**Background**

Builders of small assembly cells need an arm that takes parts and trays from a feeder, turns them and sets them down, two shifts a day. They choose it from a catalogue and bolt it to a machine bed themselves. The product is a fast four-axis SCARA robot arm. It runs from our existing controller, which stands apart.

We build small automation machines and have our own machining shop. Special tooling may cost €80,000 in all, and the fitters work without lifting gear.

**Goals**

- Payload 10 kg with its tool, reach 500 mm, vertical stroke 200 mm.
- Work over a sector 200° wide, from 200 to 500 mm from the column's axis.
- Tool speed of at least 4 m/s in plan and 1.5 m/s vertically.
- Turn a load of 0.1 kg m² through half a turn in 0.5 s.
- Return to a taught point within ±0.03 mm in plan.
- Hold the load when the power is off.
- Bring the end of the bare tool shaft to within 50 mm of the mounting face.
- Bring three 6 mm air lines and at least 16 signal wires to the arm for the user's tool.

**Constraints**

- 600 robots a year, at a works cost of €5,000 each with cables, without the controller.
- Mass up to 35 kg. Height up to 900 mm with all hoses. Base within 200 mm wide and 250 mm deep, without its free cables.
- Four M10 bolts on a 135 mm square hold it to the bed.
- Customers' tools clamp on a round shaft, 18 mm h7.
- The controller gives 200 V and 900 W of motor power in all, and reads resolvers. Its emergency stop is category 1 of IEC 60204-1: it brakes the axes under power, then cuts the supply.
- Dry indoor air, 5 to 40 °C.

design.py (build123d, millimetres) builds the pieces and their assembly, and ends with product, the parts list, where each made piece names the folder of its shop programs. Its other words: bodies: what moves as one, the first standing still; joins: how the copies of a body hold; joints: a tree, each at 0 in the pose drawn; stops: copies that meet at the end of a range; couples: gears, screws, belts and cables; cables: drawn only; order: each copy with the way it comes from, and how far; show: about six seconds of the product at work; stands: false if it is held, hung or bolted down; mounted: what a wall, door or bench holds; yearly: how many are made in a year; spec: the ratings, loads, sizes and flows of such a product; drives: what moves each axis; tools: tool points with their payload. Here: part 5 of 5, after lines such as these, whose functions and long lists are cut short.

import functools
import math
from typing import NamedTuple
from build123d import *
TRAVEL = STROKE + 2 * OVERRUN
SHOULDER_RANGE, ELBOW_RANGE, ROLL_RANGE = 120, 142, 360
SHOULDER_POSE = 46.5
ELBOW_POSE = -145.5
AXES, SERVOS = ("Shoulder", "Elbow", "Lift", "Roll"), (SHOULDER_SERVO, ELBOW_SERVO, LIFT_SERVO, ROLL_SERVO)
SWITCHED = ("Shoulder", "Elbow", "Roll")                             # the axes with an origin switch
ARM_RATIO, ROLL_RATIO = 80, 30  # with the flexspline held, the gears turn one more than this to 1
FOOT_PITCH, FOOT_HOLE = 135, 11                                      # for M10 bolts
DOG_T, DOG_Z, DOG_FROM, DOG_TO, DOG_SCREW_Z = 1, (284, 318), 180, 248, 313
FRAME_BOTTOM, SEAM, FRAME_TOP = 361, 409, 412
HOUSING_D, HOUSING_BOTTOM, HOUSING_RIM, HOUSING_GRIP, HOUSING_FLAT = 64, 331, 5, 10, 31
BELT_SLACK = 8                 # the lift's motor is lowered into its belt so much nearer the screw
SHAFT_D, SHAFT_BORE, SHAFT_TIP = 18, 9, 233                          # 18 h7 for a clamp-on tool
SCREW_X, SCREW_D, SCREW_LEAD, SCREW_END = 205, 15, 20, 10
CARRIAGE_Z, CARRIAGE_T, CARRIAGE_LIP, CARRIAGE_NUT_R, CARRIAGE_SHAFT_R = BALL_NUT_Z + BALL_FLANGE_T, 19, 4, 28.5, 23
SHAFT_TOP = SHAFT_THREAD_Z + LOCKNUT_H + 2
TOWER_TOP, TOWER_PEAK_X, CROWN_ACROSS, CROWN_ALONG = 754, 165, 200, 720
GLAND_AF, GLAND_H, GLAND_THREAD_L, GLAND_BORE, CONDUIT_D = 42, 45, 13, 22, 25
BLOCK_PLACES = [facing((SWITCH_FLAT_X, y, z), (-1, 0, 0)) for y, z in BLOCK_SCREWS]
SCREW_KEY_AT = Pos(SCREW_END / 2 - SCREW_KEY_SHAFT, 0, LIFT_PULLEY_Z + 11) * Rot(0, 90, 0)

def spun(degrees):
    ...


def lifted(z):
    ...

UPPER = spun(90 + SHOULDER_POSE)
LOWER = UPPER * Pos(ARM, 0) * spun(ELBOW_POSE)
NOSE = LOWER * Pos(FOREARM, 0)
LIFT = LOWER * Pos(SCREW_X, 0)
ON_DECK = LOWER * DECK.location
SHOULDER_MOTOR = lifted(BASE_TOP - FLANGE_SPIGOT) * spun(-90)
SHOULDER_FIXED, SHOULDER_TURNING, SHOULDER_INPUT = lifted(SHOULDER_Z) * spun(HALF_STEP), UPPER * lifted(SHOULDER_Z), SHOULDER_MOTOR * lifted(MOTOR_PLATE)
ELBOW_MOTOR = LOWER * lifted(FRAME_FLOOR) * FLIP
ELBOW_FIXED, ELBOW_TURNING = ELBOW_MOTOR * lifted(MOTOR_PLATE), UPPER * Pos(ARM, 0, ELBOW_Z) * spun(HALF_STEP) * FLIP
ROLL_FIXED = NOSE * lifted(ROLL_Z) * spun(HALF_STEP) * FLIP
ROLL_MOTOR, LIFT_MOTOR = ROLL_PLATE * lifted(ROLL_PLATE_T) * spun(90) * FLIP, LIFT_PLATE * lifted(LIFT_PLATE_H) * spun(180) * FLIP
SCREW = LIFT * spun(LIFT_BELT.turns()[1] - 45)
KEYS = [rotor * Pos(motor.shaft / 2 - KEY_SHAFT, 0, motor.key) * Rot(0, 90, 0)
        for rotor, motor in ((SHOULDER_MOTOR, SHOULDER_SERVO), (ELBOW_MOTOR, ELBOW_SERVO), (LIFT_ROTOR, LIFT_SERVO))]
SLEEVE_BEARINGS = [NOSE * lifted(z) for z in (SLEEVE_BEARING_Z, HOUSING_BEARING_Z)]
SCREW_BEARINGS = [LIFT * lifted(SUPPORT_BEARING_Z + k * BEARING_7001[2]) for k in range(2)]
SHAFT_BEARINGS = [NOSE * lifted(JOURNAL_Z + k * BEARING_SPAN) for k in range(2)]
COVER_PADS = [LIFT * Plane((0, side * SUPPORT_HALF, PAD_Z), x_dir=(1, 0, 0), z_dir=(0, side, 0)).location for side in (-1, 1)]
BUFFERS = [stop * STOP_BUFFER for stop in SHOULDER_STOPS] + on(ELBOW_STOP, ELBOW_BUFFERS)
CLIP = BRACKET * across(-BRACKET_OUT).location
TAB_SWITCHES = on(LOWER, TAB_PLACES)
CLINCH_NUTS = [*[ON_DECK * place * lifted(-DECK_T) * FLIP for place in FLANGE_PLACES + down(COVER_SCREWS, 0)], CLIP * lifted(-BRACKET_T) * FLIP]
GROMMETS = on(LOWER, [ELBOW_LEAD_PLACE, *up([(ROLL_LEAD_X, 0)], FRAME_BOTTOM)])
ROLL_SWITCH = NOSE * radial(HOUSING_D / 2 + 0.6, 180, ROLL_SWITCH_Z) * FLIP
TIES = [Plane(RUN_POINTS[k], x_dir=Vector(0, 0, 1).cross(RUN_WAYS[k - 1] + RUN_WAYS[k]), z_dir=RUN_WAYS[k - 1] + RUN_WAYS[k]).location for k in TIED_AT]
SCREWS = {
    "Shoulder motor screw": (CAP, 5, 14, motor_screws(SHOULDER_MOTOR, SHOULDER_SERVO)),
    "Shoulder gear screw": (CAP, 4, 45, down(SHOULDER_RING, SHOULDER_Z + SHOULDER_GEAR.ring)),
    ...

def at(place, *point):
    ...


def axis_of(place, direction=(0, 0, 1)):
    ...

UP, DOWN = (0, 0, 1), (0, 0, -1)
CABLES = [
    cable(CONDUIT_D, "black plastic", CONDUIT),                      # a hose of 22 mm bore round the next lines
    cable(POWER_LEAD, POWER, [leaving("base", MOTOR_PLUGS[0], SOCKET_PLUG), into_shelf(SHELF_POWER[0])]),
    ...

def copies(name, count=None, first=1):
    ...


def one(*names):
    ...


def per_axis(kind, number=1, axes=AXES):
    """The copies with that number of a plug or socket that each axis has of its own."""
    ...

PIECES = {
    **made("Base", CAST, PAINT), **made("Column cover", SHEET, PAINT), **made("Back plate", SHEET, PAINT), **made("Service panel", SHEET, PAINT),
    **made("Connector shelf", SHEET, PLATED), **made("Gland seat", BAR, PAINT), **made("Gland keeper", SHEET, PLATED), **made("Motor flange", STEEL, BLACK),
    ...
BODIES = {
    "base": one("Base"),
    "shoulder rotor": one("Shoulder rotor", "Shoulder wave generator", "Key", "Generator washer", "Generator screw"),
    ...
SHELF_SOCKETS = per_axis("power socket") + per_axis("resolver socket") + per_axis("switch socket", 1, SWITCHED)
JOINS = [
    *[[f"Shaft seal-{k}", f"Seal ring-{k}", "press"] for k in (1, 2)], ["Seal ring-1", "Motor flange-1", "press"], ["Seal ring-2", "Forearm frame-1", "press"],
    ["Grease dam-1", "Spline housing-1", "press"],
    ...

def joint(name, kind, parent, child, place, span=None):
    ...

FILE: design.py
# The folded forearm can reach the base's gland: where the shoulder is past 80 degrees to either side, the controller keeps the elbow
# between -110 and 135 degrees. Both angles are counted to the left from straight ahead.
JOINTS = [
    joint("shoulder", "hinge", "base", "first arm", SHOULDER_FIXED, [-SHOULDER_RANGE - SHOULDER_POSE, SHOULDER_RANGE - SHOULDER_POSE]),
    joint("elbow", "hinge", "first arm", "forearm", ELBOW_FIXED, [0, ELBOW_RANGE - ELBOW_POSE]),
    joint("lift", "slide", "forearm", "carriage", LIFT * lifted(CARRIAGE_Z), [-TRAVEL, 0]),
    joint("roll", "hinge", "carriage", "tool shaft", SHAFT_BEARINGS[1], [-ROLL_RANGE, ROLL_RANGE]),
    joint("shoulder rotor", "hinge", "base", "shoulder rotor", SHOULDER_MOTOR),
    joint("elbow rotor", "hinge", "forearm", "elbow rotor", ELBOW_MOTOR),
    joint("ball screw", "hinge", "forearm", "ball screw", SCREW_BEARINGS[1]),
    joint("lift rotor", "hinge", "forearm", "lift rotor", LIFT_MOTOR),
    joint("spline hub", "hinge", "forearm", "spline hub", ROLL_FIXED),
    joint("roll input", "hinge", "forearm", "roll input", SLEEVE_BEARINGS[0]),
    joint("roll rotor", "hinge", "forearm", "roll rotor", ROLL_MOTOR),
]
COUPLES = [
    {"follows": "shoulder rotor", "drive": "shoulder", "ratio": ARM_RATIO + 1, "between": one("Shoulder wave generator", "Shoulder circular spline"), "unit": True},
    {"follows": "elbow rotor", "drive": "elbow", "ratio": -ARM_RATIO - 1, "between": one("Elbow wave generator", "Elbow circular spline"), "unit": True},
    {"follows": "ball screw", "drive": "lift", "ratio": -360 / SCREW_LEAD, "between": one("Ball screw", "Ball nut"), "unit": True},
    {"follows": "lift rotor", "drive": "ball screw", "between": one("Lift motor pulley", "Screw pulley"), "belt": "Lift belt-1"},
    # The spline nut is no gear: its balls turn the shaft with it and let it slide
    {"follows": "spline hub", "drive": "roll", "ratio": 1, "between": one("Spline nut", "Spline shaft"), "unit": True},
    {"follows": "roll input", "drive": "spline hub", "ratio": ROLL_RATIO + 1, "between": one("Roll wave generator", "Roll circular spline"), "unit": True},
    {"follows": "roll rotor", "drive": "roll input", "between": one("Roll motor pulley", "Sleeve pulley"), "belt": "Roll belt-1"},
]
# The three turning axes are rated at their gears' limits, to which the drivers hold them; at 70 % efficiency the arm's motors would give 72 and 36 N m.
# The roll's gives 7.1 N m: 0.352 at the sleeve, less 2 % for the belt and 0.016 for the two bearings, times 31 at 70 %.
# The lift is rated at its motor's torque, with 90 % efficiency. Speeds are at 5000 rpm.
# The controller lowers speed and acceleration with the payload that is set, and with the length of shaft that is out.
DRIVES = [
    {"joint": "shoulder", "by": one("Shoulder stator", "Shoulder rotor"), "rated": 63, "peak": 137, "speed": 370, "brake": False},
    {"joint": "elbow", "by": one("Elbow stator", "Elbow rotor"), "rated": 34, "peak": 74, "speed": 370, "brake": False},
    {"joint": "lift", "by": one("Lift stator", "Lift rotor"), "rated": 180, "peak": 540, "speed": 1667, "brake": True},
    {"joint": "roll", "by": one("Roll stator", "Roll rotor"), "rated": 7, "peak": 11, "speed": 876, "brake": False},
]


# ---------------------------------------------------------------- Order of assembly
def put(names, way=UP, travel=40):
    return {"put": [names] if isinstance(names, str) else names, "from": list(way), "travel": travel}


def group(name, first, steps, way=UP, travel=40):
    """Built aside on its first piece, then put in as one."""
    return [{"group": name, "steps": [{"put": [first]}, *steps]}, put(f"@{name}", way, travel)]


def each(name, places, travel=20, first=1):
    """Steps that bring copies in, each along its own axis."""
    ways = {}
    for k, place in enumerate(places, first):
        ways.setdefault(tuple(axis_of(place)), []).append(f"{name}-{k}")
    return [put(names, way, travel) for way, names in ways.items()]


def driven(name, first=1, last=None):
    *_, length, places = SCREWS[f"{name} screw"]
    return each(f"{name} screw", places[first - 1:last], length + 10, first)


def motor_parts(axis):
    return [name + "-1" for name in PIECES if name.rpartition(" ")[0] == axis and name.endswith(("stator", "rotor", "resolver", "brake"))]


def gear_parts(axis):
    return one(*[f"{axis} {part}" for part in ("flexspline", "bearing outer ring", "bearing inner ring", "circular spline", "wave generator")])


def bearing(place, k, way):
    return put([f"{place} bearing {ring} ring-{k}" for ring in ("inner", "outer")], way, 60)


def keyed(k):
    return put(f"Key-{k}", axis_of(KEYS[k - 1]), 10)


def plugged(k, way):
    """The two plugs of a motor."""
    return put([f"{AXES[k - 1]} {kind} plug-1" for kind in ("motor", "resolver")], way, 10)


def service_fittings(k, out):
    """The D-sub socket and the three air unions of the panel (0) or the deck (1)."""
    unions, back = (3 * k + 3, 3 * k + 1), [-v for v in out]
    return [put(copies("Air union", *unions), out), put(copies("Union nut", *unions), back), put([f"{colour} air plug-{k + 1}" for colour in ("Red", "Blue")], out),
            put(f"User socket-{k + 1}", out), put(copies("Jack screw", 2 * k + 2, 2 * k + 1), out), put(copies("Jack nut", 2 * k + 2, 2 * k + 1), back, 10)]


REAR, DECK_UP, DECK_DOWN = (0, -1, 0), axis_of(ON_DECK), axis_of(ON_DECK, DOWN)
SHOULDER_DRIVE = [
    put("Seal ring-1"), put("Shaft seal-1"), put(motor_parts("Shoulder"), DOWN), *driven("Shoulder motor"), keyed(1),
    put("Shoulder input O-ring-1"), put(gear_parts("Shoulder")), put("Generator washer-1"), *driven("Generator", 1, 1), plugged(1, DOWN),
]
FIRST_ARM = [
    put("Striker-1", DOWN), *driven("Striker"), put("Arm plug-1"),
    put("Shoulder dog-1", axis_of(UPPER * spun((DOG_FROM + DOG_TO) / 2), (1, 0, 0))),
    *driven("Shoulder dog"), put("Elbow dog-1"), *driven("Elbow dog"),
    put(copies("Stop dowel", 4, 3)), put("Elbow stop-1"), *driven("Elbow stop"), *each("Buffer", BUFFERS[2:], first=3),
]
ELBOW_DRIVE = [
    put("Seal ring-2", DOWN), put("Shaft seal-2", DOWN), put(motor_parts("Elbow"), UP, 170), *driven("Elbow motor"),
    keyed(2), put("Elbow input O-ring-1", DOWN), put(gear_parts("Elbow"), DOWN),
    put("Generator washer-2", DOWN), *driven("Generator", 2), *driven("Elbow gear"), plugged(2, UP),
    put("Switch block-1", axis_of(LOWER * BLOCK_PLACES[0])), *driven("Switch block"), put("Origin switch-2"), put("Switch nut-2"),
    *each("Grommet", GROMMETS, 12),
]
# The roll belt is endless: it is looped over its pulleys while its motor is loose, then tensioned in the slots
ROLL_DRIVE = [
    bearing("Sleeve", 1, DOWN), put("Roll input O-ring-1", DOWN), put(gear_parts("Roll"), DOWN, 80),
    *group("nose ring", "Nose ring-1", driven("Blanking"), DOWN), *driven("Nose ring"), put("Roll output O-ring-1", DOWN),
    bearing("Sleeve", 2, DOWN), *group("housing", "Spline housing-1", [put("Grease dam-1")], DOWN), *driven("Housing"),
    *[put(name, axis_of(ROLL_SWITCH, DOWN), 30) for name in one("Roll switch", "Roll switch nut")], put("Sleeve pulley-1"), *driven("Sleeve pulley"),
    *group("roll motor", "Roll motor plate-1",
           [put(motor_parts("Roll")), *driven("Roll motor"), put("Roll motor pulley-1", DOWN), *driven("Roll pulley"), plugged(4, UP)], UP, 100),
    {"put": ["Roll belt-1"], "in_place": "wound"}, *driven("Roll plate"),
]
LIFT_DRIVE = [
    put(copies("Dowel", 2)),
    # On the bench, soft jaws hold the ball screw while its locknut and its two end screws are tightened
    *group("lift screw", "Screw support-1",
           [bearing("Screw", 1, UP), bearing("Screw", 2, UP), put("Bearing retainer-1"), *driven("Support retainer"), put("Screw cushion-1"),
            put(one("Ball screw", "Ball nut"), UP, 80), put("Screw locknut-1", DOWN), put("Screw key-1", axis_of(SCREW * SCREW_KEY_AT), 5),
            put("Screw pulley-1", DOWN), put("Screw pulley washer-1", DOWN), *driven("Screw pulley"),
            *group("end cap", "Screw end cap-1", [put("Screw cushion-2", DOWN)]), *driven("End cap"), *each("Cover pad", COVER_PADS),
            # The endless belt is hung on the screw's pulley here, while that is open from below
            {"put": ["Lift belt-1"], "in_place": "wound"}]),
    *driven("Support"),
    # The motor's pulley is set down on its washer and locked by its set screws; then it passes through the plate's bore
    {"group": "lift motor", "steps": [{"put": motor_parts("Lift")}, keyed(3), put("Lift motor pulley-1", DOWN), put("Lift pulley washer-1", DOWN),
                                      *driven("Lift pulley"), *driven("Lift set"), put("Lift motor plate-1", DOWN, 50), *driven("Lift motor"), plugged(3, UP)]},
    # It is lowered into the belt's slack loop, drawn back, and tensioned in the slots
    {"put": ["@lift motor"], "path": [axis_of(LOWER, (BELT_SLACK, 0, 0)), [0, 0, 190]]}, put(copies("Lift plate washer", 4)), *driven("Lift plate"),
    *group("carriage", "Lift carriage-1", [bearing("Shaft", 1, UP), put("Outer spacer-1", UP, 60)], UP, 100),
    put(one("Spline shaft", "Spline nut"), DOWN, SHAFT_TOP - HOUSING_BOTTOM + 10), *driven("Spline nut"),
    put("Inner spacer-1", UP, 60), bearing("Shaft", 2, UP), put("Bearing retainer-2"), *driven("Carriage retainer"), put("Shaft locknut-1"),
    # The ball nut's screws are tightened last, at the bottom of the stroke, where screw and spline have set the carriage between them
    *driven("Ball nut"), put("Shaft cushion-1", DOWN, 70), put("Stop collar-1", DOWN, 60), *driven("Collar"),
]
STAND_IN = axis_of(LOWER, (0, 1, 0))
STAND_PARTS = [put("Stud-1", axis_of(LOWER, (0, -1, 0)), 15), put("Earth terminal-3", STAND_IN, 15), put("Stud nut-1", STAND_IN, 15),
               put(per_axis("switch socket", 2, SWITCHED[1:]), axis_of(LOWER, (1, 0, 0)), 10), put("Edge strip-1", axis_of(LOWER, (1, 0, 0)), 10)]
# All through the open back window. The robot cables' sockets come up through the gland one at a time, before its split insert is closed
BASE_WIRING = [
    put(one("Connector shelf", "Harness bracket"), REAR, 70), *driven("Shelf"),
    {"put": SHELF_SOCKETS, "path": [[0, 0, -36], [0, -70, 0]]},
    {"put": per_axis("motor plug", 2) + per_axis("resolver plug", 2) + per_axis("switch plug", 1, SWITCHED), "path": [[0, 0, 22], [0, -70, 0]]},
    put(copies("Earth terminal", 2), REAR), *driven("Terminal"),
    {"put": ["Harness sleeve-1"], "path": [[0, 0, 22], [0, -70, 0]]}, {"put": ["Harness tie-1"], "in_place": "tied"},
]
DECK_PARTS = [
    *each("Clinch nut", CLINCH_NUTS[:6], 8),
    put("Deck gland-1", DECK_UP), put("Gland nut-1", DECK_DOWN), *service_fittings(1, DECK_UP),
    put("Guard post-1", DECK_UP, 70), *driven("Post"),
]
ORDER = [
    {"put": ["Base-1"]}, put("Origin switch-1", REAR, 60), put("Switch nut-1", REAR, 60),
    put(copies("Stop dowel", 2)), put(copies("Shoulder stop", 2)), *driven("Shoulder stop"), *each("Buffer", BUFFERS[:2], 8),
    *group("shoulder drive", "Motor flange-1", SHOULDER_DRIVE, UP, 180), *driven("Shoulder gear"), put("Shoulder output O-ring-1"),
    *group("first arm", "First arm-1", FIRST_ARM, UP, 60), put("Shoulder clamp ring-1"), *driven("Shoulder output"), put("Shoulder cap-1"), *driven("Cap"),
    *group("forearm", "Forearm frame-1",
           [*ROLL_DRIVE, *ELBOW_DRIVE, *group("stand", "Deck stand-1", STAND_PARTS, UP, 110), *driven("Stand"), *LIFT_DRIVE,
            *group("deck", "Service deck-1", DECK_PARTS, UP, 60), *driven("Deck"),
            {"put": ["Harness sleeve-2"], "path": [axis_of(LOWER, (0, 0, -30)), axis_of(LOWER, (-90, 0, 0))]}, {"put": ["Harness tie-2"], "in_place": "tied"},
            put(per_axis("switch plug", 2, SWITCHED[1:]), axis_of(TAB_SWITCHES[0]), 10), put("Elbow output O-ring-1", DOWN)], UP, 140),
    put("Elbow clamp ring-1", DOWN), *driven("Elbow output"),
    # The cover goes on over the conduit's free end, and for service it slides up the conduit
    put("Forearm cover-1", UP, TOWER_TOP - SEAM), put(copies("Washer", 3, 2), DECK_UP), *driven("Cover"),
    put("Gland seat-1"), *driven("Seat"), put("Base gland-1"), put("Gland keeper-1"), *driven("Keeper"),
    *group("service panel", "Service panel-1", service_fittings(0, REAR), REAR, 70), *driven("Panel"),
    {"put": ["Cable gland-1"], "path": [[0, 0, -GLAND_THREAD_L - 1], [0, -60, 0]]}, {"put": ["Gland nut-2"], "path": [[0, 0, 8], [0, -60, 0]]},
    *BASE_WIRING, put("Back plate-1", REAR), *driven("Back plate"), put("Washer-1", REAR), *driven("Earth"),
    *[put(f"Column cover-{k}", (side * math.cos(math.radians(25)), math.sin(math.radians(25)), 0), 60) for k, side in ((1, 1), (2, -1))], *driven("Column cover"),
    put("Guard wing-1", axis_of(ON_DECK, (-1, 0, 0))), *driven("Wing"),
    put(copies("Washer", 5, 4), axis_of(CLIP), 10),
    *group("bracket", "Clip bracket-1", [put("Clinch nut-7", axis_of(CLIP, DOWN), 8)], axis_of(CLIP)), *driven("Bracket"),
    put("Hose clip-1", axis_of(CLIP)), *driven("Clip"), put(one("Controller plug", "Arm signal plug", "Shaft signal plug")),
    {"put": copies("Cable tie", len(TIES)), "in_place": "tied"},
]

product = {
    "name": "High-speed SCARA robot, 500 mm reach",
    "yearly": 600,
    "pieces": PIECES,
    "bodies": BODIES,
    "joins": JOINS,
    "joints": JOINTS,
    "couples": COUPLES,
    "stops": [{"joint": "lift", "at": 0, "between": one("Shaft cushion", "Spline nut")},
              {"joint": "lift", "at": -TRAVEL, "between": one("Ball nut", "Screw cushion")}],
    "drives": DRIVES,
    "tools": [{"on": "Spline shaft-1", "at": at(NOSE, 0, 0, SHAFT_TIP), "payload_kg": 10}],
    "cables": CABLES,
    "order": ORDER,
    "show": [
        {"move": {"shoulder": -5, "elbow": 95}, "seconds": 1}, {"move": {"lift": -180}, "seconds": 0.6}, {"move": {"lift": -10}, "seconds": 0.6},
        {"move": {"shoulder": -70, "elbow": 90, "roll": 180}, "seconds": 1.3}, {"move": {"lift": -180}, "seconds": 0.6}, {"move": {"lift": 0}, "seconds": 0.6},
        {"move": {"shoulder": 0, "elbow": 0, "roll": 0}, "seconds": 1.3},
    ],
    "stands": False,
    "mounted": one("Base"),
    "spec": {"grams": 30000, "volts": 200, "watts": 900, "mates": [["Base-1", f"holes {FOOT_PITCH}"]],
             "loads": [{"on": "Spline shaft-1", "newtons": 98, "way": list(DOWN), "at": at(NOSE, 0, 0, SHAFT_TIP)}]},
}
